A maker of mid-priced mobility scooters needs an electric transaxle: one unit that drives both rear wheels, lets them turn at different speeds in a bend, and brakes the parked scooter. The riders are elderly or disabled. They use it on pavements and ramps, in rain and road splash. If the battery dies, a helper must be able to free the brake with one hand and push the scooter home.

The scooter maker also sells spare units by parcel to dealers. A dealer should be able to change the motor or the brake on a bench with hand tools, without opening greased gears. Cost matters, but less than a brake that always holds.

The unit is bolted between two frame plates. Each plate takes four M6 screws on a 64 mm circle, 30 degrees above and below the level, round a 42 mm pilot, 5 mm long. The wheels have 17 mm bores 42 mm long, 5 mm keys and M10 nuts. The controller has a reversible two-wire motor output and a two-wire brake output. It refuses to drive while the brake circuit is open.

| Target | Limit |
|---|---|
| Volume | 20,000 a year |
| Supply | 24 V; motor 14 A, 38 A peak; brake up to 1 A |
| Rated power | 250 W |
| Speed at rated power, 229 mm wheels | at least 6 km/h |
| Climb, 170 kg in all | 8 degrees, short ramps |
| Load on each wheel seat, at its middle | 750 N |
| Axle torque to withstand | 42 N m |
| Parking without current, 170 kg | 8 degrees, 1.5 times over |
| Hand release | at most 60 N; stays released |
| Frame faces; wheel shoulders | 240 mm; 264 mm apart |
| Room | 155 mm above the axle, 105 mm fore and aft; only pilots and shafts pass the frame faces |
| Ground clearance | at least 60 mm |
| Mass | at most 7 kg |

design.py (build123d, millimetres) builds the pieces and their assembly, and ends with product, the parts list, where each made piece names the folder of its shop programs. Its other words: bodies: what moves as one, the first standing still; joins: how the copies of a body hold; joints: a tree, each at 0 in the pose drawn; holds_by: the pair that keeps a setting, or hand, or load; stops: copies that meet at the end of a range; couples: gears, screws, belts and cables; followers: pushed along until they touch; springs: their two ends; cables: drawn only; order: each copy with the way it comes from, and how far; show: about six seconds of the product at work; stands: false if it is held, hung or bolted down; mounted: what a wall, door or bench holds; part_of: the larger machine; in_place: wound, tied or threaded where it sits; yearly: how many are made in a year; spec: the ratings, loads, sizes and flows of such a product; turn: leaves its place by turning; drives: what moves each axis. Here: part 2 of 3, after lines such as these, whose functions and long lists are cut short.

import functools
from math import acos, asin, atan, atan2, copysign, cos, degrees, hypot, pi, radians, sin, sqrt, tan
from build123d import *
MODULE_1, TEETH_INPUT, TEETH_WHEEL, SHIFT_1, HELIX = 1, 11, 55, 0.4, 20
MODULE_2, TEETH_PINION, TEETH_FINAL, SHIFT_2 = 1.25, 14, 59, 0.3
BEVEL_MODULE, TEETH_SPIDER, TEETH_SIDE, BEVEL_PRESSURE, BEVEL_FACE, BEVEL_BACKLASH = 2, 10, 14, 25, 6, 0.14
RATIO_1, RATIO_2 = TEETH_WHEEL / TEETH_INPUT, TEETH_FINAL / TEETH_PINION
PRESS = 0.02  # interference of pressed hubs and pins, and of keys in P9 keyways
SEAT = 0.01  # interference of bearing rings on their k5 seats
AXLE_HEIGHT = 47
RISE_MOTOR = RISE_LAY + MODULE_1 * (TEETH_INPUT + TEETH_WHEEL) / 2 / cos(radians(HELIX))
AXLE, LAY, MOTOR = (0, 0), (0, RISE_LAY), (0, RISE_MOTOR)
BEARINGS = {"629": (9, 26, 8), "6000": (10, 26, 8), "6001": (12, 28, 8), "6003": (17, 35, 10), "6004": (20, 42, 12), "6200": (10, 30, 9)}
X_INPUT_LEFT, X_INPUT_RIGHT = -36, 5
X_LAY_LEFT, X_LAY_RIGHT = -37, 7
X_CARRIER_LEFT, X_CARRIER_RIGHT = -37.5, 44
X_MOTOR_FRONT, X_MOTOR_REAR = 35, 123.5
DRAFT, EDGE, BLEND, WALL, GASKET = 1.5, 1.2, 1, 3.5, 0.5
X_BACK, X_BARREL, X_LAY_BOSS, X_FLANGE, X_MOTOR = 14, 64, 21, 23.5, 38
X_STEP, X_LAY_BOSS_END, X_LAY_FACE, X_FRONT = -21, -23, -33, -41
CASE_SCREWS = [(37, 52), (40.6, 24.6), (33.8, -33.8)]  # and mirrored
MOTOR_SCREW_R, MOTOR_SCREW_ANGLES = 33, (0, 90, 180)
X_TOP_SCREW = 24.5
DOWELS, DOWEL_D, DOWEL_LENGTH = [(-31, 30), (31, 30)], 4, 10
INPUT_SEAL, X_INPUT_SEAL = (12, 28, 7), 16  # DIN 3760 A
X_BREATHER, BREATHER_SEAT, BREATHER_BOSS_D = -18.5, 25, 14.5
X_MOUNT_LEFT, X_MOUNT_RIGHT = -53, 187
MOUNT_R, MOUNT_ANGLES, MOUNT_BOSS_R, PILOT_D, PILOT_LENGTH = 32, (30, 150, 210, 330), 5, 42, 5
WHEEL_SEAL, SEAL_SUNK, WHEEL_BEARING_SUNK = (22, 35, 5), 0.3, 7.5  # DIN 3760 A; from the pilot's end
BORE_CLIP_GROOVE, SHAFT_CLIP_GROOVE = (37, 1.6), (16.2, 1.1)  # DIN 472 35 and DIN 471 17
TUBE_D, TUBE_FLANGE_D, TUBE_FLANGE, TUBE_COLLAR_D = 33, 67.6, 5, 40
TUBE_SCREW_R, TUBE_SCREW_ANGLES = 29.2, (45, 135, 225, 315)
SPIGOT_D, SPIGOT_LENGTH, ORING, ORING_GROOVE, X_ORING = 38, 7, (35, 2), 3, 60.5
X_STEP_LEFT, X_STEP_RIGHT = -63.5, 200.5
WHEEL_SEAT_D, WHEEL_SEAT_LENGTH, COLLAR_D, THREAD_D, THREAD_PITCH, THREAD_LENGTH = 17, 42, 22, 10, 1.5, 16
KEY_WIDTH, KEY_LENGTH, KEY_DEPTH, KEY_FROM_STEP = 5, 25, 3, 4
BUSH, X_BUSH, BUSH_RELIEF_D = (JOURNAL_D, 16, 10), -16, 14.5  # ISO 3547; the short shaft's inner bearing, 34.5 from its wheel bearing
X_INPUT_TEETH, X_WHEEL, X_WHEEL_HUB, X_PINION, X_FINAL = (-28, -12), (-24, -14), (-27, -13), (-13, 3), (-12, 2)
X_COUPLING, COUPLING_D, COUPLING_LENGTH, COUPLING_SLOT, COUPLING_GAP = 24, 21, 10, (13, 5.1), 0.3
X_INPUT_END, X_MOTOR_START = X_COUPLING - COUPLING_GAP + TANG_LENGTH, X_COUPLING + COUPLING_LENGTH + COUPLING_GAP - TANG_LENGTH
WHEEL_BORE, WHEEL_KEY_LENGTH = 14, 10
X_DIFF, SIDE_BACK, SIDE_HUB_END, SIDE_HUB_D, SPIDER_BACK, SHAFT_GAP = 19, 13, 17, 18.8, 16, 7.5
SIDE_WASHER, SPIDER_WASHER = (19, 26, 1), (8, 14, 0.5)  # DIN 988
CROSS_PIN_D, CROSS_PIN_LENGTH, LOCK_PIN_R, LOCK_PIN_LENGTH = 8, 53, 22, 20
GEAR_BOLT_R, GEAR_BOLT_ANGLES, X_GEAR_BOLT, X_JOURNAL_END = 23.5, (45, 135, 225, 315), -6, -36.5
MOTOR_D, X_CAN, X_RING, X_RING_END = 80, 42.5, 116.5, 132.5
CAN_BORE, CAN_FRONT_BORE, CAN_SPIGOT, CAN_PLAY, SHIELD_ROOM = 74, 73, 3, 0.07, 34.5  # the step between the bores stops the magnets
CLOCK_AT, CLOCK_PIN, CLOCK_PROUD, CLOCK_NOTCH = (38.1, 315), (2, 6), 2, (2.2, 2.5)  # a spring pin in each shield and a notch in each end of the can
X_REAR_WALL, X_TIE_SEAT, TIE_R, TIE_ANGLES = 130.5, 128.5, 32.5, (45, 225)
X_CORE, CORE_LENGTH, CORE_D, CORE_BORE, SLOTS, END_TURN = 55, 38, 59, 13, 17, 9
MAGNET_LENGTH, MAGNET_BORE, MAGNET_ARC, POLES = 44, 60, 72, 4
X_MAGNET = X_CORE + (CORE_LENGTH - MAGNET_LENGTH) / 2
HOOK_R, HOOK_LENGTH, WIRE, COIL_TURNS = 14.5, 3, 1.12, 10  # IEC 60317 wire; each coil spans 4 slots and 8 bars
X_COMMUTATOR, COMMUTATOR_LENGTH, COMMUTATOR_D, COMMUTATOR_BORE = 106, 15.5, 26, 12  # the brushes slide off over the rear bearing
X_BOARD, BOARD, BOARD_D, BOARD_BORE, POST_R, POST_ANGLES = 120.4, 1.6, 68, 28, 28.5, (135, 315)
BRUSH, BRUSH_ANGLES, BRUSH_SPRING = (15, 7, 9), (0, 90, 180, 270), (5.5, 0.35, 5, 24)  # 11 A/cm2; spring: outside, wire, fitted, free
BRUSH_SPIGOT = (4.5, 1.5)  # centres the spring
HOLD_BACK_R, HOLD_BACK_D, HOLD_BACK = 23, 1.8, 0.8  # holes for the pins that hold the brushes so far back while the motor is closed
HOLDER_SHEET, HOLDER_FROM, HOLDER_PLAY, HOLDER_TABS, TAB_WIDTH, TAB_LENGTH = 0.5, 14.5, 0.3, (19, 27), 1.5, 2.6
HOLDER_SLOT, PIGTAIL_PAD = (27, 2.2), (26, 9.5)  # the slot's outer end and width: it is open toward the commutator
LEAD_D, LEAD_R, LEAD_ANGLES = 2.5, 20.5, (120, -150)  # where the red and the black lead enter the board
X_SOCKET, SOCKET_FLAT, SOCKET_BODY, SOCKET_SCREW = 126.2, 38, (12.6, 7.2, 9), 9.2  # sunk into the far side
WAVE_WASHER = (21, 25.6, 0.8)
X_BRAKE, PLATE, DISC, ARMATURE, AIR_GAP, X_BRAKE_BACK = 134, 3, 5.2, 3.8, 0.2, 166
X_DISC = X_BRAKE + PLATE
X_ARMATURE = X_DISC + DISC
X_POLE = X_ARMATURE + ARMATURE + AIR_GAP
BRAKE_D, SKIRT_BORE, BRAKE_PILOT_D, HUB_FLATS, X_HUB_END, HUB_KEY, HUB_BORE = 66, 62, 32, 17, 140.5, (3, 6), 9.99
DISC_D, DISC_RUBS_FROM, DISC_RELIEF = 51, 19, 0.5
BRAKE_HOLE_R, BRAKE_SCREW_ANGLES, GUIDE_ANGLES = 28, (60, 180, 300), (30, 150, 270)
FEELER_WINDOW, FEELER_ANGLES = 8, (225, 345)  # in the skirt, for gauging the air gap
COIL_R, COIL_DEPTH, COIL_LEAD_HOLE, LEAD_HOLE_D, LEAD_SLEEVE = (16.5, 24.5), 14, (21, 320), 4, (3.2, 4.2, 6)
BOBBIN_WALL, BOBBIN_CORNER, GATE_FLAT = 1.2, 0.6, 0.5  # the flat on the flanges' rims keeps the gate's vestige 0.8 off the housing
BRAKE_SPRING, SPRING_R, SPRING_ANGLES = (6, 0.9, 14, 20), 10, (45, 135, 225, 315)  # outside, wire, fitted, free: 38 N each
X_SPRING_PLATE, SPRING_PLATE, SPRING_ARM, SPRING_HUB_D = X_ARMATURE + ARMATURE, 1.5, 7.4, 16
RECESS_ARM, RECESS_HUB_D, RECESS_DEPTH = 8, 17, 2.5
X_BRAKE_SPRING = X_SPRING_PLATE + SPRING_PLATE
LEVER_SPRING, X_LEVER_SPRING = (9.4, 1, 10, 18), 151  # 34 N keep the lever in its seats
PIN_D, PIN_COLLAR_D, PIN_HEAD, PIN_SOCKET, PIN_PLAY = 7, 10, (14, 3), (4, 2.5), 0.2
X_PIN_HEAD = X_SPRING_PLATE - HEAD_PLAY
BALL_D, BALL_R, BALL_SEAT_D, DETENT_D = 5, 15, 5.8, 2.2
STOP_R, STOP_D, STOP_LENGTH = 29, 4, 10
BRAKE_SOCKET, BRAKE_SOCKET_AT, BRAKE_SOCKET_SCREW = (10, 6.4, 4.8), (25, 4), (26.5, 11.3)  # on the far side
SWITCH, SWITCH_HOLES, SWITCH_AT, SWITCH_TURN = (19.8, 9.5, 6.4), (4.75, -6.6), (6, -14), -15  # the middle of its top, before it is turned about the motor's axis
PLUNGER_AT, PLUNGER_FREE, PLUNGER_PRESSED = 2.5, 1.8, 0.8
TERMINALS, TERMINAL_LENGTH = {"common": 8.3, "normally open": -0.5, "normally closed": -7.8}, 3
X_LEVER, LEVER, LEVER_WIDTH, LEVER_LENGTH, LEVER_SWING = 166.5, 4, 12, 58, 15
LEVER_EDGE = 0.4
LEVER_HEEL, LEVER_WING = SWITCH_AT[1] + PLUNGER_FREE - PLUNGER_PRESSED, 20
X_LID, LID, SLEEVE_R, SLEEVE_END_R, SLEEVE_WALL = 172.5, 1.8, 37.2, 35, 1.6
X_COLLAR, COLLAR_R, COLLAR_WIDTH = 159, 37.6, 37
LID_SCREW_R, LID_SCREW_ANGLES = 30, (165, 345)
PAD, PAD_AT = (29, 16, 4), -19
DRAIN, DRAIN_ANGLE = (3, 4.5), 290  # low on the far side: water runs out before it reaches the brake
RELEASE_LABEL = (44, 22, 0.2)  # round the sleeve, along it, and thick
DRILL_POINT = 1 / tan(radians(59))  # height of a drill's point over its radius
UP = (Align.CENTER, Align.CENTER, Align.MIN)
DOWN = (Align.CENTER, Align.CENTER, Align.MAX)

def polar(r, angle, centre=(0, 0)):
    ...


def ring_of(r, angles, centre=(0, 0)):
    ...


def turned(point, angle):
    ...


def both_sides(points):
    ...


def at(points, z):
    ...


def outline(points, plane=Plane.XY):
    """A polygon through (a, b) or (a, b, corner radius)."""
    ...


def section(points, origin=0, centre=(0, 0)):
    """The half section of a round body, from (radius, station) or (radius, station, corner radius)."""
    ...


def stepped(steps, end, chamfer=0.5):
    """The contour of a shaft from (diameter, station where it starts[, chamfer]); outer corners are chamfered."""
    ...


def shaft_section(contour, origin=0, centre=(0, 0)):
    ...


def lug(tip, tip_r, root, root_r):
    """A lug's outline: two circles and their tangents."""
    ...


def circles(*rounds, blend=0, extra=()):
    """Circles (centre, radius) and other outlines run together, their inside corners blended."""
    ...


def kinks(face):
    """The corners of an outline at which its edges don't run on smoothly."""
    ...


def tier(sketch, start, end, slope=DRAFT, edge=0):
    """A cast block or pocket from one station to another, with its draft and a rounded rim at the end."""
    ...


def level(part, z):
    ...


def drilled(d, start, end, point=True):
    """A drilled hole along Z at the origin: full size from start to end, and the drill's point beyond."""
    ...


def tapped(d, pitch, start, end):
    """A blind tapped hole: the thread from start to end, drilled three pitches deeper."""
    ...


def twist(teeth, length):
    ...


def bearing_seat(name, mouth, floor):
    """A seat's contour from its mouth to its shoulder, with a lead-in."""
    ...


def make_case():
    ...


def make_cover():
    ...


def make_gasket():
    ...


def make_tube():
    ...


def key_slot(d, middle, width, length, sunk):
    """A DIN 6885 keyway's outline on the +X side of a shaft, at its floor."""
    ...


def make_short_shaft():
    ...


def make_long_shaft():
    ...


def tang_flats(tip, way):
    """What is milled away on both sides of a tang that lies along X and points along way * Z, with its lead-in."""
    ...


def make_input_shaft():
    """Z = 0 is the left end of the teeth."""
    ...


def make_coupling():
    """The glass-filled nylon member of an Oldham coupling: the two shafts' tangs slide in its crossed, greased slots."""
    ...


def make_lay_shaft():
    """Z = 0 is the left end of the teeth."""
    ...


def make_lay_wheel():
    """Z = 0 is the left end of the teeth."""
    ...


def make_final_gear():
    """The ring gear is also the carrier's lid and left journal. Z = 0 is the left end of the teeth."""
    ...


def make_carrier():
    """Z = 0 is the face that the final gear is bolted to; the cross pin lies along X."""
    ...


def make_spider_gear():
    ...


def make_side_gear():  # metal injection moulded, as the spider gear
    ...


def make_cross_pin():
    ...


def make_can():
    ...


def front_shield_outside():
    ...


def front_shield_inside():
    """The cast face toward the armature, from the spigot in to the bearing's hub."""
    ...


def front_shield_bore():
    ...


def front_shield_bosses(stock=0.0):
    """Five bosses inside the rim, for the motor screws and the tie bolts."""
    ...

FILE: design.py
def make_front_shield():
    with BuildPart() as shield:
        revolve(section(front_shield_outside() + front_shield_inside() + front_shield_bore(), X_MOTOR), Axis.Z)
        add(front_shield_bosses())
        with Locations(*ring_of(MOTOR_SCREW_R, MOTOR_SCREW_ANGLES)):
            Cylinder(2.5, 40, mode=Mode.SUBTRACT)  # M5
        with Locations(*ring_of(TIE_R, TIE_ANGLES)):
            Cylinder(2, 40, mode=Mode.SUBTRACT)  # M4
        with Locations(polar(*CLOCK_AT)):
            Cylinder(CLOCK_PIN[0] / 2, 40, mode=Mode.SUBTRACT)
    return shield.part


def rear_shield_outside():
    spigot_r, r, sleeve_r, pilot_r, start = (CAN_BORE - CAN_PLAY) / 2, MOTOR_D / 2, SLEEVE_R - SLEEVE_WALL - 0.2, BRAKE_PILOT_D / 2 - 0.1, X_RING - CAN_SPIGOT
    return [(spigot_r - 0.5, start), (spigot_r, start + 0.5), (spigot_r, X_RING), (r, X_RING), (r, X_RING_END - 1), (r - 1, X_RING_END), (sleeve_r, X_RING_END), (sleeve_r, X_BRAKE - 0.4), (sleeve_r - 0.4, X_BRAKE),
            (pilot_r, X_BRAKE), (pilot_r, X_DISC - 1), (pilot_r - 0.5, X_DISC - 0.5)]


def rear_shield_bore():
    shoulder = X_MOTOR_REAR + 8 + WAVE_WASHER[2]
    return [(10.5, X_DISC - 0.5), (10.5, shoulder), *bearing_seat("6000", X_MOTOR_REAR, shoulder)[::-1]]


def rear_shield_inside():
    """The cast face toward the armature, from the bearing's hub out to the spigot."""
    return [(16.2, X_MOTOR_REAR), (16.6, X_REAR_WALL, BLEND), (SHIELD_ROOM - 0.2, X_REAR_WALL, BLEND), (SHIELD_ROOM + 0.4, X_RING - CAN_SPIGOT)]


def post_outline(angle):
    return lug(polar(POST_R, angle), 3.9, polar(SHIELD_ROOM + 1, angle), 3)


def rear_shield_bosses():
    """Posts for the brush board, and bosses for the tie bolts and the brake's screws."""
    floor, board = X_REAR_WALL + 0.5 - X_RING, X_BOARD + BOARD - X_RING
    with BuildPart() as bosses:
        for a in POST_ANGLES:
            add(tier(post_outline(a), floor, board, slope=3))
        for a in TIE_ANGLES:
            add(tier(circles((polar(TIE_R, a), 6.2)), floor, board + 3.5, slope=3))
        for a in BRAKE_SCREW_ANGLES:
            add(tier(circles((polar(BRAKE_HOLE_R, a), 3.8)), floor, board + 3, slope=3))
    return bosses.part


def make_rear_shield():
    with BuildPart() as shield:
        revolve(section(rear_shield_outside() + rear_shield_bore() + rear_shield_inside(), X_RING), Axis.Z)
        add(rear_shield_bosses())
        with Locations(*at(ring_of(TIE_R, TIE_ANGLES), -X_RING)):
            add(drilled(4.5, X_BOARD, X_BRAKE, False), mode=Mode.SUBTRACT)
            add(drilled(7.5, X_TIE_SEAT, X_BRAKE + 1, False), mode=Mode.SUBTRACT)
        with Locations(*at(ring_of(BRAKE_HOLE_R, BRAKE_SCREW_ANGLES), -X_RING)):
            add(drilled(3, X_BOARD, X_BRAKE, False), mode=Mode.SUBTRACT)  # M3
        with Locations(*at(ring_of(POST_R, POST_ANGLES), -X_RING)):
            add(tapped(3, 0.5, X_BOARD + BOARD, X_BOARD + BOARD + 6), mode=Mode.SUBTRACT)
        with Locations(*at(ring_of(HOLD_BACK_R, BRUSH_ANGLES), -X_RING)):  # the brake covers them
            add(drilled(HOLD_BACK_D, X_REAR_WALL - 1, X_BRAKE, False), mode=Mode.SUBTRACT)
        with Locations(polar(*CLOCK_AT)):
            add(drilled(CLOCK_PIN[0], 0, CLOCK_PIN[1] - CLOCK_PROUD + 0.5), mode=Mode.SUBTRACT)
        flat = Plane((SOCKET_FLAT, 0, X_SOCKET - X_RING), x_dir=(0, 1, 0), z_dir=(1, 0, 0))
        with BuildSketch(flat):
            SlotOverall(SOCKET_BODY[0] + 0.3, SOCKET_BODY[1] + 0.3)
        extrude(amount=-5.5, mode=Mode.SUBTRACT)
        with Locations(flat):
            Box(40, 30, 5, align=UP, mode=Mode.SUBTRACT)
            with Locations((-SOCKET_SCREW, 0), (SOCKET_SCREW, 0)):
                Cylinder(1.5, 7, align=DOWN, mode=Mode.SUBTRACT)  # M3
    return shield.part


def motor_shaft_steps():
    """The seats of core and commutator are knurled."""
    return [(12 + SEAT, X_MOTOR_START), (15, X_MOTOR_FRONT + 8), (CORE_BORE + PRESS, X_CORE, 0.3), (COMMUTATOR_BORE + PRESS, X_COMMUTATOR), (10 + SEAT, X_MOTOR_REAR)], X_HUB_END


def make_motor_shaft():
    """Z = 0 is the front bearing's shoulder."""
    (steps, end), origin = motor_shaft_steps(), X_MOTOR_FRONT + 8
    with BuildPart() as shaft:
        revolve(shaft_section(stepped(steps, end), origin), Axis.Z)
        add(tang_flats(X_MOTOR_START - origin, -1), mode=Mode.SUBTRACT)
        extrude(key_slot(10, X_HUB_END - 1.5 - origin, HUB_KEY[0] - PRESS, 2 * HUB_KEY[1], 1.8), 3, mode=Mode.SUBTRACT)
    return shaft.part


def slot_outline(clear=0.0):
    return lug((CORE_D / 2 - 4.8, 0), 2.9 - clear, (14.5, 0), 1.2 - clear)


def make_core():
    with BuildPart() as core:
        with BuildSketch():
            Circle(CORE_D / 2)
            Circle(CORE_BORE / 2, mode=Mode.SUBTRACT)
            with PolarLocations(0, SLOTS):
                add(slot_outline(), mode=Mode.SUBTRACT)
            with PolarLocations(CORE_D / 2 - 1, SLOTS):
                Rectangle(4, 2, mode=Mode.SUBTRACT)
        extrude(amount=CORE_LENGTH)
    return core.part


def make_winding():
    """The coils, and from each a pair of leads across the neck to a hook of the commutator."""
    r, back, hook = CORE_D / 2 - 2, CORE_LENGTH + END_TURN, X_COMMUTATOR - X_CORE
    with BuildPart() as lead:
        side = [(16.5, back - 1), (16.5 + WIRE, back - 1), (HOOK_R + WIRE, hook), (HOOK_R + WIRE, hook + HOOK_LENGTH - 0.5), (HOOK_R, hook + HOOK_LENGTH - 0.5), (HOOK_R, hook)]
        revolve(section(side).rotate(Axis.Z, -degrees(WIRE / HOOK_R)), Axis.Z, 2 * degrees(WIRE / HOOK_R))
    with BuildPart() as winding:
        with BuildSketch():
            with PolarLocations(0, SLOTS):
                add(slot_outline(0.25))
        extrude(amount=CORE_LENGTH)
        revolve(section([(9, 0), (r, 0), (r - 0.5, -END_TURN, 7), (9, -END_TURN, 4)]), Axis.Z)
        revolve(section([(9, CORE_LENGTH), (r, CORE_LENGTH), (r - 0.5, back, 7), (9, back)]), Axis.Z)
        with PolarLocations(0, SLOTS, 180 / SLOTS):
            add(lead.part)
    return winding.part


def make_commutator():
    r, bore_r = COMMUTATOR_D / 2, COMMUTATOR_BORE / 2
    with BuildPart() as commutator:
        revolve(section([(bore_r, 0), (HOOK_R, 0), (HOOK_R, HOOK_LENGTH), (r, HOOK_LENGTH), (r, COMMUTATOR_LENGTH - 0.5), (r - 0.5, COMMUTATOR_LENGTH), (bore_r, COMMUTATOR_LENGTH)]), Axis.Z)
        with PolarLocations(r + 0.7, SLOTS):
            Box(3, 0.5, COMMUTATOR_LENGTH, align=UP, mode=Mode.SUBTRACT)
    return commutator.part


def make_magnet():
    with BuildPart() as magnet:
        revolve(section([(MAGNET_BORE / 2, 0), (CAN_BORE / 2 - 0.03, 0), (CAN_BORE / 2 - 0.03, MAGNET_LENGTH), (MAGNET_BORE / 2, MAGNET_LENGTH)]).rotate(Axis.Z, -MAGNET_ARC / 2), Axis.Z, MAGNET_ARC)
    return magnet.part


def holder_tab_holes(angle):
    side = (BRUSH[1] + HOLDER_PLAY + HOLDER_SHEET) / 2
    return [turned((r, s * side), angle) for r in HOLDER_TABS for s in (-1, 1)]


def board_outline():
    with BuildSketch() as board:
        Circle(BOARD_D / 2)
        for a in TIE_ANGLES:
            add(lug(polar(TIE_R, a), 3, polar(TIE_R + 6, a), 4), mode=Mode.SUBTRACT)
        Circle(BOARD_BORE / 2, mode=Mode.SUBTRACT)
    return board.sketch


def make_brush_board():
    with BuildPart() as board:
        with BuildSketch():
            add(board_outline())
            with Locations(*ring_of(POST_R, POST_ANGLES)):
                Circle(1.6, mode=Mode.SUBTRACT)
            with Locations(*[p for a in BRUSH_ANGLES for p in holder_tab_holes(a)]):
                Circle(0.9, mode=Mode.SUBTRACT)
            with Locations(*[turned(PIGTAIL_PAD, a) for a in BRUSH_ANGLES], *ring_of(LEAD_R, LEAD_ANGLES)):
                Circle(1.2, mode=Mode.SUBTRACT)
            with Locations(*ring_of(HOLD_BACK_R, BRUSH_ANGLES)):
                Circle(HOLD_BACK_D / 2, mode=Mode.SUBTRACT)
        extrude(amount=BOARD)
    return board.part


def holder_sizes():
    """Inside half width and height of the channel, and the radius at which its end flap stands."""
    return (BRUSH[1] + HOLDER_PLAY) / 2, BRUSH[2] + HOLDER_PLAY, COMMUTATOR_D / 2 + BRUSH[0] + BRUSH_SPRING[2]


def make_brush_holder():
    """A brass channel on its back: Z = 0 is the inside of the web, X the radius from the motor's axis."""
    (half, high, flap), t = holder_sizes(), HOLDER_SHEET
    with BuildPart() as holder:
        channel = [(-half - t, high), (-half - t, -t, 2 * t), (half + t, -t, 2 * t), (half + t, high), (half, high), (half, 0, t), (-half, 0, t), (-half, high)]
        extrude(outline(channel, Plane.YZ.offset(HOLDER_FROM)), flap - 2 * t - HOLDER_FROM, dir=(1, 0, 0))
        end = [(flap - 3 * t, -t), (flap + t, -t, 2 * t), (flap + t, high - 1), (flap, high - 1), (flap, 0, t), (flap - 3 * t, 0)]
        extrude(outline(end, Plane.XZ), half - 2 * t, both=True)
        with Locations(*[(r, s * (half + t / 2), high) for r in HOLDER_TABS for s in (-1, 1)]):
            Box(TAB_WIDTH, t, TAB_LENGTH, align=UP)
        with BuildSketch(Plane.XZ):
            with Locations((HOLDER_FROM, high / 2)):
                SlotCenterToCenter(2 * (HOLDER_SLOT[0] - HOLDER_FROM), HOLDER_SLOT[1])
        extrude(amount=half + 1, dir=(0, 1, 0), mode=Mode.SUBTRACT)
        with Locations((HOLD_BACK_R, 0)):
            Cylinder(HOLD_BACK_D / 2, t, align=DOWN, mode=Mode.SUBTRACT)
    return holder.part


def make_brush():
    with BuildPart() as brush:
        Box(COMMUTATOR_D / 2 + BRUSH[0], BRUSH[1], BRUSH[2], align=(Align.MIN, Align.CENTER, Align.CENTER))
        chamfer(brush.edges().filter_by(Axis.X), 0.5)
        Cylinder(COMMUTATOR_D / 2, BRUSH[2], mode=Mode.SUBTRACT)
        with Locations((HOLD_BACK_R - HOLD_BACK, 0)):
            Cylinder(HOLD_BACK_D / 2, BRUSH[2], mode=Mode.SUBTRACT)
        with Locations(Plane.YZ.offset(COMMUTATOR_D / 2 + BRUSH[0])):
            Cylinder(BRUSH_SPIGOT[0] / 2, BRUSH_SPIGOT[1], align=UP)
    return brush.part


def ring(bore, outside, high):
    with BuildPart() as part:
        Cylinder(outside / 2, high, align=UP)
        Cylinder(bore / 2, high, align=UP, mode=Mode.SUBTRACT)
    return part.part


def make_brush_spring():
    return ring(BRUSH_SPRING[0] - 2 * BRUSH_SPRING[1], BRUSH_SPRING[0], BRUSH_SPRING[2])


def make_motor_socket():
    """A keyed two-pole receptacle for flush mounting: Z = 0 is its flange's back."""
    long, wide, deep = SOCKET_BODY
    with BuildPart() as socket:
        with BuildSketch():
            RectangleRounded(2 * SOCKET_SCREW + 8, 10, 3)
        extrude(amount=2)
        with BuildSketch():
            SlotOverall(long, wide)
        extrude(amount=-deep)
        with BuildSketch(Plane.XY.offset(2)):
            SlotOverall(long - 1.8, wide - 1.8)
            with Locations((1, wide / 2 - 1)):
                Rectangle(1, 1.6, mode=Mode.SUBTRACT)
        extrude(amount=-deep, mode=Mode.SUBTRACT)
        with Locations((-2.6, 0, 2 - deep), (2.6, 0, 2 - deep)):
            Cylinder(1.5, deep - 1.5, align=UP)
        with Locations((-SOCKET_SCREW, 0, 2), (SOCKET_SCREW, 0, 2)):
            CounterSinkHole(1.6, 3.36, 2, counter_sink_angle=90)
    return socket.part


# ======================================================================== brake
def make_brake_hub():
    length, r = X_HUB_END - X_MOTOR_REAR - 8, HUB_BORE / 2
    with BuildPart() as hub:
        with BuildSketch():
            RegularPolygon(HUB_FLATS / 2, 6, major_radius=False)
        extrude(amount=length)
        revolve(section([(5.5, 0), (7.9, 0), (7.9, 1), (10, 3.1), (10, length - 1), (9, length), (5.5, length), (r, length - 0.5), (r, 0.5)]), Axis.Z, mode=Mode.INTERSECT)
        Box(6.4, HUB_KEY[0], length, align=(Align.MIN, Align.CENTER, Align.MIN), mode=Mode.SUBTRACT)  # DIN 6885
    return hub.part


def disc_section(stock=0.0):
    """The disc rubs on its rim only; stock is left on the two rubbing faces."""
    r, inner, low, high = DISC_D / 2, DISC_RUBS_FROM, DISC_RELIEF, DISC - DISC_RELIEF
    taper = tan(radians(DRAFT))
    return [(12, 0), (12 + low, low), (inner - low, low), (inner + stock, -stock), (r + stock * taper, -stock), (r - (DISC + stock) * taper, DISC + stock), (inner + stock, DISC + stock), (inner - low, high)]


def make_friction_disc(stock=0.0):
    with BuildPart() as disc:
        revolve(shaft_section(disc_section(stock)), Axis.Z)
        with BuildSketch():
            RegularPolygon(HUB_FLATS / 2 + 0.2, 6, major_radius=False)
        extrude(amount=DISC, taper=-1, mode=Mode.SUBTRACT)
    return disc.part


def make_fixed_plate():
    with BuildPart() as plate:
        with BuildSketch():
            Circle(BRAKE_D / 2)
            Circle(BRAKE_PILOT_D / 2, mode=Mode.SUBTRACT)
            with Locations(*ring_of(BRAKE_HOLE_R, BRAKE_SCREW_ANGLES + GUIDE_ANGLES)):
                Circle(1.7, mode=Mode.SUBTRACT)
        extrude(amount=PLATE)
        with Locations(*ring_of(BRAKE_HOLE_R, GUIDE_ANGLES)):
            Cone(3.4, 1.5, 1.9, align=UP, mode=Mode.SUBTRACT)  # ISO 10642 M3
    return plate.part


def armature_outline():
    with BuildSketch() as plate:
        Circle(SKIRT_BORE / 2 - 0.4)
        for angles, width in ((GUIDE_ANGLES, 3.6), (BRAKE_SCREW_ANGLES, 4.4)):
            for a in angles:
                with Locations(polar(BRAKE_HOLE_R + 3, a)):
                    SlotCenterToCenter(6, width, rotation=a, mode=Mode.SUBTRACT)
        fillet(kinks(plate.face()), 1.2)
        Circle(PIN_HEAD[0] / 2 + 0.5, mode=Mode.SUBTRACT)
    return plate.sketch


def make_armature_plate():
    with BuildPart() as plate:
        extrude(armature_outline(), ARMATURE)
    return plate.part


def cross_outline(arm, hub_d, blend=0):
    """A hub with an arm under each brake spring."""
    with BuildSketch() as arms:
        for a in SPRING_ANGLES[:2]:
            SlotCenterToCenter(2 * SPRING_R, arm, rotation=a)
    return circles((AXLE, hub_d / 2), extra=[arms.sketch], blend=blend)


def make_spring_plate():
    with BuildPart() as plate:
        extrude(cross_outline(SPRING_ARM, SPRING_HUB_D, 0.8), SPRING_PLATE, dir=(0, 0, 1))
        Cylinder((PIN_COLLAR_D + PIN_PLAY) / 2, SPRING_PLATE, align=UP, mode=Mode.SUBTRACT)
    return plate.part


def ball_centre():
    """The ball lies on the flank of its seat in the lever."""
    return X_LEVER + BALL_SEAT_D / 2 * DRILL_POINT - BALL_D / 2 / sin(radians(59))


def switch_point(u, v):
    """A point of the microswitch, from the motor's axis."""
    return turned((SWITCH_AT[0] + u, SWITCH_AT[1] + v), SWITCH_TURN)


def switch_holes():
    return [switch_point(*p) for p in both_sides([SWITCH_HOLES])]


def stop_angles():
    clear = degrees(asin((LEVER_WIDTH + STOP_D) / 2 / STOP_R))
    return 90 - clear, 90 + LEVER_SWING + clear


def ball_pocket_floor():
    """Where the full diameter of a ball's drilled pocket ends."""
    return ball_centre() - BALL_D / 2 / sin(radians(59)) + (BALL_D + 0.1) / 2 * DRILL_POINT


def make_magnet_housing():
    """Z = 0 is the skirt's rim."""
    r, skirt_r, floor, back, seat = BRAKE_D / 2, SKIRT_BORE / 2, X_POLE + COIL_DEPTH, X_BRAKE_BACK, X_LEVER_SPRING + LEVER_SPRING[2]
    pin_bore = [(PIN_D / 2 + 0.7, back), (PIN_D / 2, back - 0.7), (PIN_D / 2, seat), (PIN_COLLAR_D / 2, seat), (PIN_COLLAR_D / 2, X_POLE)]
    with BuildPart() as housing:
        revolve(section([(skirt_r + 0.4, X_DISC), (r, X_DISC), (r, back - 0.5), (r - 0.5, back), *pin_bore, (COIL_R[0], X_POLE), (COIL_R[0], floor),
                         (COIL_R[1], floor), (COIL_R[1], X_POLE), (skirt_r, X_POLE), (skirt_r, X_DISC + 0.4)], X_DISC), Axis.Z)
        extrude(Pos(0, 0, X_POLE - X_DISC) * cross_outline(RECESS_ARM, RECESS_HUB_D), RECESS_DEPTH, dir=(0, 0, 1), mode=Mode.SUBTRACT)
        for a in FEELER_ANGLES:
            with Locations(polar(skirt_r, a)):
                Box(6, FEELER_WINDOW, X_POLE - X_DISC, rotation=(0, 0, a), align=UP, mode=Mode.SUBTRACT)
        for points, hole in ((ring_of(SPRING_R, SPRING_ANGLES), drilled(BRAKE_SPRING[0] + 0.5, X_POLE, X_BRAKE_SPRING + BRAKE_SPRING[2], False)),
                             (ring_of(BRAKE_HOLE_R, GUIDE_ANGLES), tapped(3, 0.5, X_POLE, X_POLE + 9)),
                             (ring_of(BRAKE_HOLE_R, BRAKE_SCREW_ANGLES), drilled(3.4, X_POLE, back, False)),
                             ([polar(*COIL_LEAD_HOLE)], drilled(LEAD_HOLE_D, floor, back, False)),
                             (ring_of(LID_SCREW_R, LID_SCREW_ANGLES), tapped(3, 0.5, back, back - 9)),
                             ([BRAKE_SOCKET_SCREW], tapped(3, 0.5, back, back - 5.5)),
                             (switch_holes(), drilled(2, floor - 0.1, back, False)),  # M2
                             (ring_of(BALL_R, (0, 180)), drilled(BALL_D + 0.1, back, ball_pocket_floor())),
                             (ring_of(STOP_R, stop_angles()), drilled(STOP_D - PRESS, back, back - 7))):
            with Locations(*at(points, -X_DISC)):
                add(hole, mode=Mode.SUBTRACT)
    return housing.part


def bobbin_section():
    """The barrel runs into both flanges in a bend of even wall; the bore has its draft toward Z = 0."""
    inner, outer, high = COIL_R[0] + 0.25, COIL_R[1] - 0.3, COIL_DEPTH - 0.5
    barrel, bend = inner + BOBBIN_WALL, BOBBIN_CORNER + BOBBIN_WALL
    return [(inner + 0.15, 0, bend), (outer, 0), (outer, 0.9), (barrel, 1.1, BOBBIN_CORNER), (barrel, high - 1.1, BOBBIN_CORNER), (outer, high - 0.9), (outer, high), (inner, high, bend)]


def make_bobbin():
    with BuildPart() as bobbin:
        revolve(section(bobbin_section()), Axis.Z)
        with Locations((COIL_LEAD_HOLE[0] + 1.5, 0, COIL_DEPTH - 0.5)):
            Box(7, LEAD_HOLE_D, 1.5, align=DOWN, mode=Mode.SUBTRACT)
        with Locations((0, GATE_FLAT - bobbin_section()[1][0])):
            Box(COIL_R[1], 2 * GATE_FLAT, COIL_DEPTH, align=(Align.CENTER, Align.MAX, Align.MIN), mode=Mode.SUBTRACT)
    return bobbin.part


def make_coil():
    points = bobbin_section()
    with BuildPart() as coil:
        revolve(section([points[3], (COIL_R[1] - 0.8, points[3][1]), (COIL_R[1] - 0.8, points[4][1]), points[4]]), Axis.Z)
    return coil.part


def make_brake_spring():
    return ring(BRAKE_SPRING[0] - 2 * BRAKE_SPRING[1], BRAKE_SPRING[0], BRAKE_SPRING[2])


def make_lever_spring():
    return ring(LEVER_SPRING[0] - 2 * LEVER_SPRING[1], LEVER_SPRING[0], LEVER_SPRING[2])


def pull_pin_contour():
    """Head, collar for the lever's spring, and shank; Z = 0 is the head's bearing face."""
    r, collar_r, collar, length = (PIN_D - PIN_PLAY) / 2, (PIN_COLLAR_D - PIN_PLAY) / 2, X_LEVER_SPRING - X_PIN_HEAD, X_LEVER - X_PIN_HEAD
    return [(PIN_HEAD[0] / 2, -PIN_HEAD[1]), (PIN_HEAD[0] / 2, 0), (collar_r, 0), (collar_r, collar - 0.3), (collar_r - 0.3, collar), (r, collar), (r, length - 0.3), (r - 0.3, length)]


def make_pull_pin():
    """A key in the head's socket holds the pin while the lever's screw is tightened."""
    length, (flats, deep) = pull_pin_contour()[-1][1], PIN_SOCKET
    with BuildPart() as pin:
        revolve(shaft_section(pull_pin_contour()), Axis.Z)
        add(tapped(4, 0.7, length, length - 8), mode=Mode.SUBTRACT)
        extrude(hex_socket(flats, deep - PIN_HEAD[1], deep), deep, mode=Mode.SUBTRACT)
    return pin.part


def lever_outline():
    """The arm, a wing over each ball, and a heel that lies square to the switch's plunger."""
    half, plunger = LEVER_WIDTH / 2, SWITCH_AT[0] + PLUNGER_AT
    heel = [(*turned((u, LEVER_HEEL), SWITCH_TURN), 3) for u in (plunger - 5.5, plunger + 3.5)]
    right = [(LEVER_WING, 6, 3), (half, 19, 6), (half, LEVER_LENGTH, 2)]
    return [*heel, (LEVER_WING, -6, 3), *right, *[(-u, v, r) for u, v, r in right[::-1]], (-LEVER_WING, -4.5, 3)]


def dimples():
    """Place and depth of the drilled dimples: seats for the braked position, detents for freewheeling."""
    return [(p, d / 2 * DRILL_POINT) for turn, d in ((0, BALL_SEAT_D), (-LEVER_SWING, DETENT_D)) for p in ring_of(BALL_R, (turn, 180 + turn))]


def make_lever():
    with BuildPart() as lever:
        extrude(outline(lever_outline()), LEVER, dir=(0, 0, 1))
        fillet(level(lever.part, 0) + level(lever.part, LEVER), LEVER_EDGE)
        with Locations((0, 0, LEVER)):
            CounterSinkHole(2.25, 4.5, counter_sink_angle=90)  # ISO 10642 M4
        for point, deep in dimples():
            with Locations(point):
                Cone(deep / DRILL_POINT, 0, deep, align=UP, mode=Mode.SUBTRACT)
    return lever.part


def collar_outline(inset=0.0):
    with BuildSketch() as collar:
        Circle(COLLAR_R)
        with Locations((0, 26)):
            Rectangle(COLLAR_WIDTH - 2 * inset, 20, align=(Align.CENTER, Align.MIN), mode=Mode.INTERSECT)
    return collar.sketch


def make_brake_sleeve():
    length, collar = X_LID - X_RING_END, X_COLLAR - X_RING_END
    with BuildPart() as sleeve:
        Cone(SLEEVE_R, SLEEVE_END_R, length, align=UP)
        add(tier(collar_outline(), collar, length, slope=1))
        Cone(SLEEVE_R - SLEEVE_WALL, SLEEVE_END_R - SLEEVE_WALL, length, align=UP, mode=Mode.SUBTRACT)
        with BuildSketch(Plane.XY.offset(collar + SLEEVE_WALL)):
            with Locations((0, 35)):
                Rectangle(COLLAR_WIDTH - 2 * SLEEVE_WALL - 1, 20)
        extrude(amount=length, taper=-1, mode=Mode.SUBTRACT)
        with BuildSketch(Plane.XY.offset(X_BRAKE_BACK - 0.3 - X_RING_END)):  # the socket's notch
            with Locations((SLEEVE_END_R, BRAKE_SOCKET_AT[1])):
                Rectangle(10, BRAKE_SOCKET[1] + 0.5)
        extrude(amount=X_LID - X_BRAKE_BACK + 1, taper=-1, mode=Mode.SUBTRACT)
        with BuildSketch():
            with Locations(polar(SLEEVE_R, DRAIN_ANGLE)):
                Rectangle(8, DRAIN[0], rotation=DRAIN_ANGLE)
        extrude(amount=DRAIN[1], taper=3, mode=Mode.SUBTRACT)
    return sleeve.part


def make_release_label():
    """A printed film on the sleeve's cone, beside the lever: Z = 0 is the sleeve's rim, and its middle lies on +X."""
    (wide, long, thick), length, end = RELEASE_LABEL, X_LID - X_RING_END, X_COLLAR - X_RING_END - 2
    arc, start = degrees(wide / SLEEVE_R), end - long
    near, far = (SLEEVE_R - (SLEEVE_R - SLEEVE_END_R) * z / length for z in (start, end))
    with BuildPart() as label:
        revolve(section([(near, start), (near + thick, start), (far + thick, end), (far, end)]).rotate(Axis.Z, -arc / 2), Axis.Z, arc)
    return label.part


def make_brake_lid():
    lip_r, notch = SLEEVE_END_R - SLEEVE_WALL - 0.25, COLLAR_WIDTH / 2 - SLEEVE_WALL - 0.5
    with BuildPart() as lid:
        add(tier(circles((AXLE, SLEEVE_END_R), extra=[collar_outline(0.25)]), 0, LID, slope=2))
        with BuildSketch(mode=Mode.PRIVATE) as pad:
            with Locations((0, PAD_AT)):
                RectangleRounded(PAD[0], PAD[1], 2.5)
        add(tier(pad.sketch, LID, LID + PAD[2], slope=3, edge=1))
        with BuildSketch(mode=Mode.PRIVATE) as recess:
            with Locations((0, PAD_AT)):
                RectangleRounded(PAD[0] - 2 * SLEEVE_WALL, PAD[1] - 2 * SLEEVE_WALL, 1)
        add(tier(recess.sketch, 0, PAD[2], slope=3), mode=Mode.SUBTRACT)
        with BuildSketch():  # a lip in the sleeve, open for the lever, with two tongues in the sleeve's slot
            Circle(lip_r)
            Circle(lip_r - 1.2, mode=Mode.SUBTRACT)
            Rectangle(2 * (notch - 1.2), lip_r + 1, align=(Align.CENTER, Align.MIN), mode=Mode.SUBTRACT)
            with Locations(*both_sides([(notch - 0.6, 29.7)])):
                Rectangle(1.2, 3.4)
        extrude(amount=-1.5)
        for point in ring_of(LID_SCREW_R, LID_SCREW_ANGLES):
            add(tier(circles((point, 3.2)), 0, X_BRAKE_BACK - X_LID, slope=1))
            add(tier(circles((point, 1.8)), X_BRAKE_BACK - X_LID, LID, slope=1), mode=Mode.SUBTRACT)
    return lid.part


def make_switch():
    """A subminiature microswitch; the origin is the middle of its top, on the side that it lies on."""
    long, high, thick = SWITCH
    with BuildPart() as switch:
        with Locations((0, -high / 2)):
            Box(long, high, thick, align=UP)
        with Locations(*[(u, -high - TERMINAL_LENGTH / 2, thick / 2) for u in TERMINALS.values()]):
            Box(0.5, TERMINAL_LENGTH, 2)
        with Locations(*both_sides([SWITCH_HOLES])):
            Cylinder(1.15, thick, align=UP, mode=Mode.SUBTRACT)
        with Locations((PLUNGER_AT, -2, thick / 2)):
            Box(1.6, 4, 3, mode=Mode.SUBTRACT)
    return switch.part


def make_brake_socket():
    """A keyed two-pole receptacle with a fixing ear, in the brake's own X and Y; it opens toward +X."""
    (long, wide, thick), (u, v) = BRAKE_SOCKET, BRAKE_SOCKET_AT
    with BuildPart() as socket:
        with Locations((u, v)):
            Box(long, wide, thick, align=(Align.MIN, Align.CENTER, Align.MIN))
        with BuildSketch():
            add(lug(BRAKE_SOCKET_SCREW, 3.2, (u + 3, v), 2.8))
            with Locations(BRAKE_SOCKET_SCREW):
                Circle(1.6, mode=Mode.SUBTRACT)
        extrude(amount=1.5)
        mouth = Plane((u + long, v, thick / 2), x_dir=(0, 1, 0), z_dir=(-1, 0, 0))
        extrude(outline([(-2.5, -1.7), (2.5, -1.7), (2.5, 0.7), (1.5, 1.7), (-2.5, 1.7)], mouth), 6, dir=mouth.z_dir, mode=Mode.SUBTRACT)
        with Locations(mouth * Pos(-1.2, 0, 1), mouth * Pos(1.2, 0, 1)):
            Cylinder(0.4, 5, align=UP)
    return socket.part


def make_plunger():
    tip = PLUNGER_FREE - PLUNGER_PRESSED
    with BuildPart() as plunger:
        with BuildSketch(Plane.XY.offset(SWITCH[2] / 2)):
            with Locations((PLUNGER_AT, tip - 2.2)):
                SlotOverall(4.4, 1.5, rotation=90)
        extrude(amount=1.45, both=True)
    return plunger.part


# ======================================================================== standard parts
def hex_socket(flats, top, deep):
    with BuildSketch(Plane.XY.offset(top - deep)) as socket:
        RegularPolygon(flats / 2, 6, major_radius=False)
    return socket.sketch

def cap_screw(d, length, knurls=0):
    """ISO 4762; some have a straight knurl on the head."""
    head, key = {3: (5.5, 2.5), 4: (7, 3), 5: (8.5, 4)}[d]
    with BuildPart() as screw:
        revolve(shaft_section([(0.38 * d, -length), (d / 2, 0.12 * d - length), (d / 2, 0), (head / 2, 0), (head / 2, 0.9 * d), (head / 2 - 0.08 * d, d)]), Axis.Z)
        extrude(hex_socket(key, d, 0.55 * d), d, mode=Mode.SUBTRACT)
        if knurls:
            with Locations((0, 0, 0.15 * d)), PolarLocations(head / 2 + 0.15, knurls):
                Cylinder(0.4, d, align=UP, mode=Mode.SUBTRACT)
    return screw.part


def countersunk_screw(d, length):
    """ISO 10642."""
    with BuildPart() as screw:
        revolve(shaft_section([(0.4 * d, -length), (d / 2, 0.1 * d - length), (d / 2, -0.62 * d), (1.12 * d, 0)]), Axis.Z)
        extrude(hex_socket({3: 2, 4: 2.5}[d], 0, 0.44 * d), d, mode=Mode.SUBTRACT)
    return screw.part


def pan_screw(d, length):
    """ISO 7045."""
    head, high = {2: (4, 1.6), 3: (5.6, 2.4)}[d]
    with BuildPart() as screw:
        revolve(shaft_section([(0.38 * d, -length), (d / 2, 0.12 * d - length), (d / 2, 0), (head / 2, 0), (head / 2, 0.45 * high), (0.3 * head, high)]), Axis.Z)
        with Locations((0, 0, high)):
            for turn in (0, 90):
                Box(0.5 * head, 0.2 * d, 0.55 * high, rotation=(0, 0, turn), align=DOWN, mode=Mode.SUBTRACT)
    return screw.part


LOCK_WASHER = 1.6


def make_lock_washer():
    """DIN 7980 for M5, pressed flat."""
    with BuildPart() as washer:
        add(ring(5.1, 8.8, LOCK_WASHER))
        Box(5, 0.6, LOCK_WASHER, align=(Align.MIN, Align.CENTER, Align.MIN), mode=Mode.SUBTRACT)
    return washer.part


def dowel(d, length):
    with BuildPart() as pin:
        revolve(shaft_section(stepped([(d, 0)], length, d / 10)), Axis.Z)
    return pin.part


def spring_pin(d, length):
    """ISO 8752, squeezed into its drilled hole."""
    with BuildPart() as pin:
        add(dowel(d + 2 * PRESS, length))
        Cylinder(0.3 * d, length, align=UP, mode=Mode.SUBTRACT)
        Box(d, 0.1 * d, length, align=(Align.MIN, Align.CENTER, Align.MIN), mode=Mode.SUBTRACT)
    return pin.part


def key(width, length):
    """DIN 6885 A, lying along Z on x = 0."""
    with BuildPart() as part:
        extrude(key_slot(0, 0, width, length, 0), width)
        chamfer(part.faces().sort_by(Axis.X)[-1].edges(), width / 12)
    return part.part


def inner_ring(name):
    bore, outside, width = BEARINGS[name]
    land, middle = (bore + 0.32 * (outside - bore)) / 2, width / 2
    with BuildPart() as part:
        revolve(section([(bore / 2, 0), (land, 0), (land, middle - 1.5), (land - 0.7, middle - 0.8), (land - 0.7, middle + 0.8), (land, middle + 1.5), (land, width), (bore / 2, width)]), Axis.Z)
    return part.part


def outer_ring(name):
    """The outer ring with its balls, cage and seals."""
    bore, outside, width = BEARINGS[name]
    lip, race, middle = (bore + 0.32 * (outside - bore)) / 2 + 0.03, (bore + 0.68 * (outside - bore)) / 2, width / 2
    balls = [(lip, middle + 1.5), (lip - 0.7, middle + 0.8), (lip - 0.7, middle - 0.8), (lip, middle - 1.5)]
    with BuildPart() as part:
        revolve(section([(lip, 0.3), (race, 0.3), (race, 0), (outside / 2, 0), (outside / 2, width), (race, width), (race, width - 0.3), (lip, width - 0.3), *balls]), Axis.Z)
    return part.part


def lip_seal(bore, outside, width):
    """DIN 3760 A: closed face at z = width, open toward the grease."""
    r, big = bore / 2, outside / 2
    with BuildPart() as seal:
        revolve(section([(big - 0.4, 0), (big, 0.4), (big, width), (r + 0.3, width), (r + 0.6, width - 1.5), (r, 1.2), (r + 0.8, 0.4), (r + 2, 0.4), (r + 2, width - 1.5), (big - 1.5, width - 1.5), (big - 1.5, 0)]), Axis.Z)
    return seal.part


def circlip(inner, outer, thick, lug_r):
    """DIN 471 or 472: an open ring with two pliers' eyes."""
    with BuildPart() as clip:
        with BuildSketch():
            Circle(outer / 2)
            Circle(inner / 2, mode=Mode.SUBTRACT)
            with Locations(turned((lug_r, 0), degrees(3 / lug_r)), turned((lug_r, 0), -degrees(3 / lug_r))):
                Circle(1.9)
                Circle(0.8, mode=Mode.SUBTRACT)
            Rectangle(outer, 1.8, align=(Align.MIN, Align.CENTER), mode=Mode.SUBTRACT)
        extrude(amount=thick)
    return clip.part


def make_oring():
    with BuildPart() as oring:
        Torus((ORING[0] + ORING[1]) / 2, ORING[1] / 2)
    return oring.part


def make_ball():
    with BuildPart() as ball:
        Sphere(BALL_D / 2)
    return ball.part


WHEEL_WASHER, NUT_HEIGHT = (10.5, 24, 2), 13.1


def make_wheel_nut():
    """ISO 7041."""
    with BuildPart() as nut:
        with BuildSketch():
            RegularPolygon(8, 6, major_radius=False)
        extrude(amount=NUT_HEIGHT)
        revolve(section([(5, 0), (7.9, 0), (9.3, 0.8), (9.3, 7.4), (7.8, 8.2), (7.8, NUT_HEIGHT, 0.8), (5, NUT_HEIGHT)]), Axis.Z, mode=Mode.INTERSECT)
    return nut.part


def make_breather():
    with BuildPart() as breather:
        with BuildSketch():
            RegularPolygon(6.5, 6, major_radius=False)
        extrude(amount=5.5)
        revolve(shaft_section([(6.4, 0), (7.6, 0.7), (7.6, 4.8), (6.4, 5.5)]), Axis.Z, mode=Mode.INTERSECT)
        revolve(shaft_section([(4.4, -7), (5, -6.4), (5, 7), (5.8, 7), (5.8, 20, 2)]), Axis.Z)
        add(drilled(3, -7, 7, False), mode=Mode.SUBTRACT)  # the vent's passage
        with Locations((0, 0, 6.2)):
            Cylinder(0.6, 12, rotation=(0, 90, 0), mode=Mode.SUBTRACT)
    return breather.part


# ======================================================================== assembly
def place(station, centre=AXLE, turn=0, left=False):
    """A piece's Z along the axle (toward -X if left), its origin at a station, its X turned from +Y toward +Z."""
    u, v = polar(1, turn)
    return Location(Plane((station, centre[0], AXLE_HEIGHT + centre[1]), x_dir=(0, u, v), z_dir=(-1 if left else 1, 0, 0)))


def on_motor(r, angles):
    return ring_of(r, angles, MOTOR)


def point(station, centre):
    return [station, centre[0], AXLE_HEIGHT + centre[1]]


LAY_TURN = 90 + 180 / TEETH_PINION
WHEEL_OFFSET = (LAY_TURN - 90 + 180 / TEETH_WHEEL) % (360 / TEETH_WHEEL) - 180 / TEETH_WHEEL
MOTOR_TURN = 90 - RATIO_1 * WHEEL_OFFSET - twist(TEETH_INPUT, X_WHEEL[0] - X_INPUT_TEETH[0])
SIDE_TURN = 90  # a tooth of each side gear stands in a gap of each spider gear
X_WHEEL_BEARING_LEFT, X_WHEEL_BEARING_RIGHT = X_MOUNT_LEFT - PILOT_LENGTH + WHEEL_BEARING_SUNK, X_MOUNT_RIGHT + PILOT_LENGTH - WHEEL_BEARING_SUNK
DIFF = place(X_DIFF, turn=90)
SPIDERS = [DIFF * Rot(0, way * 90, 0) for way in (1, -1)]
BEARING_PLACES = {
    "629": [place(X_INPUT_LEFT, MOTOR)],
    "6001": [place(X_INPUT_RIGHT, MOTOR), place(X_MOTOR_FRONT, MOTOR)],
    "6200": [place(X_LAY_LEFT, LAY)],
    "6000": [place(X_LAY_RIGHT, LAY), place(X_MOTOR_REAR, MOTOR)],
    "6004": [place(X_CARRIER_LEFT), place(X_CARRIER_RIGHT)],
    "6003": [place(X_WHEEL_BEARING_LEFT), place(X_WHEEL_BEARING_RIGHT, left=True)],
}
WHEEL_ENDS = [place(X_STEP_LEFT, turn=90, left=True), place(X_STEP_RIGHT, turn=90)]
OUTER_FACES = [place(X_WHEEL_BEARING_LEFT, turn=270, left=True), place(X_WHEEL_BEARING_RIGHT, turn=270)]
SCREW_SEATS = [place(X_BACK, p, 200) for p in both_sides(CASE_SCREWS)] + [place(X_BARREL + TUBE_FLANGE, p, 200) for p in ring_of(TUBE_SCREW_R, TUBE_SCREW_ANGLES)] + [place(X_TOP_SCREW, polar(MOTOR_SCREW_R, 90, MOTOR), left=True)]
BRUSH_PLACES = [place(X_BOARD - holder_sizes()[1] / 2, MOTOR, a) for a in BRUSH_ANGLES]
SOCKET_PLACE = Location(Plane(point(X_SOCKET, (SOCKET_FLAT, RISE_MOTOR)), x_dir=(0, 0, 1), z_dir=(0, 1, 0)))
SWITCH_PLACE = place(X_BRAKE_BACK, MOTOR, SWITCH_TURN) * Pos(*SWITCH_AT)

if __name__ == "__main__":
    inner, outer = {n: inner_ring(n) for n in BEARINGS}, {n: outer_ring(n) for n in BEARINGS}
    under_head, screw_25, side_gear, spider_gear = Pos(0, 0, LOCK_WASHER), cap_screw(5, 25), make_side_gear(), make_spider_gear()
    lock_washer, screw_16, side_washer, spider_washer = make_lock_washer(), cap_screw(5, 16), ring(*SIDE_WASHER), ring(*SPIDER_WASHER)
    magnet, holder, brush, brush_spring, brake_spring = make_magnet(), make_brush_holder(), make_brush(), make_brush_spring(), make_brake_spring()
    assembly = Compound(children=[
        place(0) * make_case(),  # Gear case-1
        place(-GASKET, turn=180, left=True) * make_cover(),  # Gear cover-1
        place(-GASKET) * make_gasket(),  # Gasket-1
        *[place(-DOWEL_LENGTH / 2, p) * dowel(DOWEL_D, DOWEL_LENGTH) for p in DOWELS],  # Dowel
        place(X_BARREL) * make_tube(),  # Axle tube-1
        place(X_ORING) * make_oring(),  # O-ring-1
        *[p * lock_washer for p in SCREW_SEATS],  # Lock washer
        *[p * under_head * screw_25 for p in SCREW_SEATS[:6]],  # Case screw
        *[p * under_head * screw_16 for p in SCREW_SEATS[6:10]],  # Tube screw
        SCREW_SEATS[10] * under_head * screw_25,  # Motor screw-1
        *[place(X_STEP, p, left=True) * cap_screw(5, 70, knurls=18) for p in on_motor(MOTOR_SCREW_R, (0, 180))],  # Long screw
        Pos(*point(X_BREATHER, (0, RISE_MOTOR + BREATHER_SEAT))) * make_breather(),  # Breather-1
        place(X_INPUT_TEETH[0], MOTOR, MOTOR_TURN) * make_input_shaft(),  # Input shaft-1
        place(X_COUPLING, MOTOR, MOTOR_TURN) * make_coupling(),  # Coupling-1
        place(X_INPUT_SEAL, MOTOR) * lip_seal(*INPUT_SEAL),  # Input seal-1
        place(X_PINION[0], LAY, LAY_TURN) * make_lay_shaft(),  # Lay shaft-1
        place(X_WHEEL[0], LAY, LAY_TURN) * make_lay_wheel(),  # Lay wheel-1
        place(sum(X_WHEEL_HUB) / 2 - 1, LAY, LAY_TURN) * Pos(WHEEL_BORE / 2 - KEY_DEPTH, 0, 0) * key(KEY_WIDTH, WHEEL_KEY_LENGTH),  # Lay key-1
        place(X_FINAL[0], turn=90) * make_final_gear(),  # Final gear-1
        place(X_BUSH) * ring(*BUSH),  # Bush-1
        place(X_FINAL[1], turn=90) * make_carrier(),  # Carrier-1
        *[place(X_GEAR_BOLT, p, left=True) * screw_16 for p in ring_of(GEAR_BOLT_R, GEAR_BOLT_ANGLES)],  # Gear bolt
        *[place(X_DIFF, turn=SIDE_TURN, left=left) * side_gear for left in (True, False)],  # Side gear
        *[place(X_DIFF, left=left) * Pos(0, 0, SIDE_BACK) * side_washer for left in (True, False)],  # Side washer
        *[p * Rot(0, 0, 180 / TEETH_SPIDER) * spider_gear for p in SPIDERS],  # Spider gear
        *[p * Pos(0, 0, SPIDER_BACK) * spider_washer for p in SPIDERS],  # Spider washer
        SPIDERS[0] * make_cross_pin(),  # Cross pin-1
        place(X_FINAL[1] + 1.5, (0, LOCK_PIN_R)) * dowel(3, LOCK_PIN_LENGTH),  # Lock pin-1
        place(X_DIFF - SHAFT_GAP, turn=SIDE_TURN, left=True) * make_short_shaft(),  # Short shaft-1
        place(X_DIFF + SHAFT_GAP, turn=SIDE_TURN) * make_long_shaft(),  # Long shaft-1
        *[p * Pos(0, 0, -11) * circlip(SHAFT_CLIP_GROOVE[0], 20.4, 1, 10.6) for p in OUTER_FACES],  # Shaft circlip
        *[p * circlip(30.6, BORE_CLIP_GROOVE[0], 1.5, 14.8) for p in OUTER_FACES],  # Bore circlip
        *[p * Pos(0, 0, WHEEL_BEARING_SUNK - SEAL_SUNK - WHEEL_SEAL[2]) * lip_seal(*WHEEL_SEAL) for p in OUTER_FACES],  # Wheel seal
        *[p * Pos(WHEEL_SEAT_D / 2 - KEY_DEPTH, 0, KEY_FROM_STEP + KEY_LENGTH / 2) * key(KEY_WIDTH, KEY_LENGTH) for p in WHEEL_ENDS],  # Wheel key
        *[p * Pos(0, 0, WHEEL_SEAT_LENGTH) * ring(*WHEEL_WASHER) for p in WHEEL_ENDS],  # Wheel washer
        *[p * Pos(0, 0, WHEEL_SEAT_LENGTH + WHEEL_WASHER[2]) * make_wheel_nut() for p in WHEEL_ENDS],  # Wheel nut
        *[p * inner["629"] for p in BEARING_PLACES["629"]],  # Inner ring 629
        *[p * outer["629"] for p in BEARING_PLACES["629"]],  # Outer ring 629
        *[p * inner["6000"] for p in BEARING_PLACES["6000"]],  # Inner ring 6000
        *[p * outer["6000"] for p in BEARING_PLACES["6000"]],  # Outer ring 6000
        *[p * inner["6001"] for p in BEARING_PLACES["6001"]],  # Inner ring 6001
        *[p * outer["6001"] for p in BEARING_PLACES["6001"]],  # Outer ring 6001
        *[p * inner["6003"] for p in BEARING_PLACES["6003"]],  # Inner ring 6003
        *[p * outer["6003"] for p in BEARING_PLACES["6003"]],  # Outer ring 6003
        *[p * inner["6004"] for p in BEARING_PLACES["6004"]],  # Inner ring 6004
        *[p * outer["6004"] for p in BEARING_PLACES["6004"]],  # Outer ring 6004
        *[p * inner["6200"] for p in BEARING_PLACES["6200"]],  # Inner ring 6200
        *[p * outer["6200"] for p in BEARING_PLACES["6200"]],  # Outer ring 6200
        place(X_MOTOR, MOTOR) * make_front_shield(),  # Front shield-1
        place(X_CAN, MOTOR) * make_can(),  # Motor can-1
        *[place(X_MAGNET, MOTOR, k * 360 / POLES) * magnet for k in range(POLES)],  # Magnet
        place(X_RING, MOTOR) * make_rear_shield(),  # Rear shield-1
        *[place(x, polar(*CLOCK_AT, MOTOR), CLOCK_AT[1]) * spring_pin(*CLOCK_PIN) for x in (X_CAN + CLOCK_PROUD - CLOCK_PIN[1], X_RING - CLOCK_PROUD)],  # Clock pin
        *[place(X_TIE_SEAT, p) * cap_screw(4, 90) for p in on_motor(TIE_R, TIE_ANGLES)],  # Tie bolt
        place(X_MOTOR_FRONT + 8, MOTOR, MOTOR_TURN) * make_motor_shaft(),  # Motor shaft-1
        place(X_CORE, MOTOR) * make_core(),  # Armature core-1
        place(X_CORE, MOTOR) * make_winding(),  # Armature winding-1
        place(X_COMMUTATOR, MOTOR) * make_commutator(),  # Commutator-1
        place(X_MOTOR_REAR + 8, MOTOR) * ring(*WAVE_WASHER),  # Wave washer-1
        place(X_BOARD, MOTOR) * make_brush_board(),  # Brush board-1
        *[place(X_BOARD, p, left=True) * pan_screw(3, 6) for p in on_motor(POST_R, POST_ANGLES)],  # Board screw
        *[p * Pos(0, 0, -holder_sizes()[1] / 2) * holder for p in BRUSH_PLACES],  # Brush holder
        *[p * brush for p in BRUSH_PLACES],  # Brush
        *[p * Pos(COMMUTATOR_D / 2 + BRUSH[0], 0, 0) * Rot(0, 90, 0) * brush_spring for p in BRUSH_PLACES],  # Brush spring
        SOCKET_PLACE * make_motor_socket(),  # Motor socket-1
        *[SOCKET_PLACE * Pos(side * SOCKET_SCREW, 0, 2) * countersunk_screw(3, 6) for side in (-1, 1)],  # Socket screw
        place(X_MOTOR_REAR + 8, MOTOR, MOTOR_TURN) * make_brake_hub(),  # Brake hub-1
        place(X_HUB_END - 1.5 - HUB_KEY[1] / 2, MOTOR, MOTOR_TURN) * Pos(3.2, 0, 0) * key(*HUB_KEY),  # Hub key-1
        place(X_BRAKE, MOTOR) * make_fixed_plate(),  # Fixed plate-1
        place(X_DISC, MOTOR, MOTOR_TURN) * make_friction_disc(),  # Friction disc-1
        place(X_ARMATURE, MOTOR) * make_armature_plate(),  # Armature plate-1
        place(X_DISC, MOTOR) * make_magnet_housing(),  # Magnet housing-1
        place(X_POLE + 0.5, MOTOR, COIL_LEAD_HOLE[1]) * make_bobbin(),  # Bobbin-1
        place(X_POLE + 0.5, MOTOR) * make_coil(),  # Brake coil-1
        place(X_SPRING_PLATE, MOTOR) * make_spring_plate(),  # Spring plate-1
        *[place(X_BRAKE_SPRING, p) * brake_spring for p in on_motor(SPRING_R, SPRING_ANGLES)],  # Brake spring
        *[place(X_BRAKE, p, left=True) * countersunk_screw(3, 20) for p in on_motor(BRAKE_HOLE_R, GUIDE_ANGLES)],  # Guide screw
        *[place(X_BRAKE_BACK, p) * cap_screw(3, 40) for p in on_motor(BRAKE_HOLE_R, BRAKE_SCREW_ANGLES)],  # Brake screw
        place(X_POLE + COIL_DEPTH, polar(*COIL_LEAD_HOLE, MOTOR)) * ring(*LEAD_SLEEVE),  # Lead sleeve-1
        place(X_BRAKE_BACK, MOTOR) * make_brake_socket(),  # Brake socket-1
        place(X_BRAKE_BACK + 1.5, (BRAKE_SOCKET_SCREW[0], RISE_MOTOR + BRAKE_SOCKET_SCREW[1])) * pan_screw(3, 6),  # Ear screw-1
        place(X_PIN_HEAD, MOTOR) * make_pull_pin(),  # Pull pin-1
        place(X_LEVER_SPRING, MOTOR) * make_lever_spring(),  # Lever spring-1
        place(X_LEVER, MOTOR) * make_lever(),  # Release lever-1
        place(X_LEVER + LEVER, MOTOR) * countersunk_screw(4, 10),  # Lever screw-1
        *[place(ball_centre(), p) * make_ball() for p in on_motor(BALL_R, (0, 180))],  # Ball
        *[place(X_BRAKE_BACK - 6, p) * dowel(STOP_D, STOP_LENGTH) for p in on_motor(STOP_R, stop_angles())],  # Stop pin
        SWITCH_PLACE * make_switch(),  # Microswitch-1
        SWITCH_PLACE * make_plunger(),  # Switch plunger-1
        *[SWITCH_PLACE * Pos(u, v, SWITCH[2]) * pan_screw(2, 10) for u, v in both_sides([SWITCH_HOLES])],  # Switch screw
        place(X_RING_END, MOTOR) * make_brake_sleeve(),  # Brake sleeve-1
        place(X_RING_END, MOTOR, 90) * make_release_label(),  # Release label-1
        place(X_LID, MOTOR) * make_brake_lid(),  # Brake lid-1
        *[place(X_LID + LID, p) * cap_screw(3, 16) for p in on_motor(LID_SCREW_R, LID_SCREW_ANGLES)],  # Lid screw
    ])


# ======================================================================== product
def made(folder, material, finish, **more):
    return {"folder": folder, "material": material, "finish": finish, **more}


def bought(name, material=None, finish=None, **more):
    return {"bought": name, **({"material": material} if material else {}), **({"finish": finish} if finish else {}), **more}


def thread(male, d, pitch, start, end):
    return {"male": male, "d": d, "pitch": pitch, "from": [0, 0, start], "to": [0, 0, end]}


def copies(name, *numbers):
    return [f"{name}-{n}" for n in numbers]


def bearing(name, number):
    return [f"Inner ring {name}-{number}", f"Outer ring {name}-{number}"]


def put(what, way, travel):
    return {"put": [what] if isinstance(what, str) else what, "from": way, "travel": travel}


def first(*what):
    return {"put": list(what)}


def hinge(name, on, at, axis=(1, 0, 0), **more):
    return {"name": name, "type": "hinge", "on": on, "moves": name, "at": at, "axis": list(axis), **more}


def in_motor(station, u, v):
    return point(station, (u, RISE_MOTOR + v))


def wire(d, colour, *points):
    """Points are (station, across, up, direction), from the motor's axis."""
    return {"d": d, "finish": colour, "through": [["frame", in_motor(*p[:3]), list(p[3])] for p in points]}
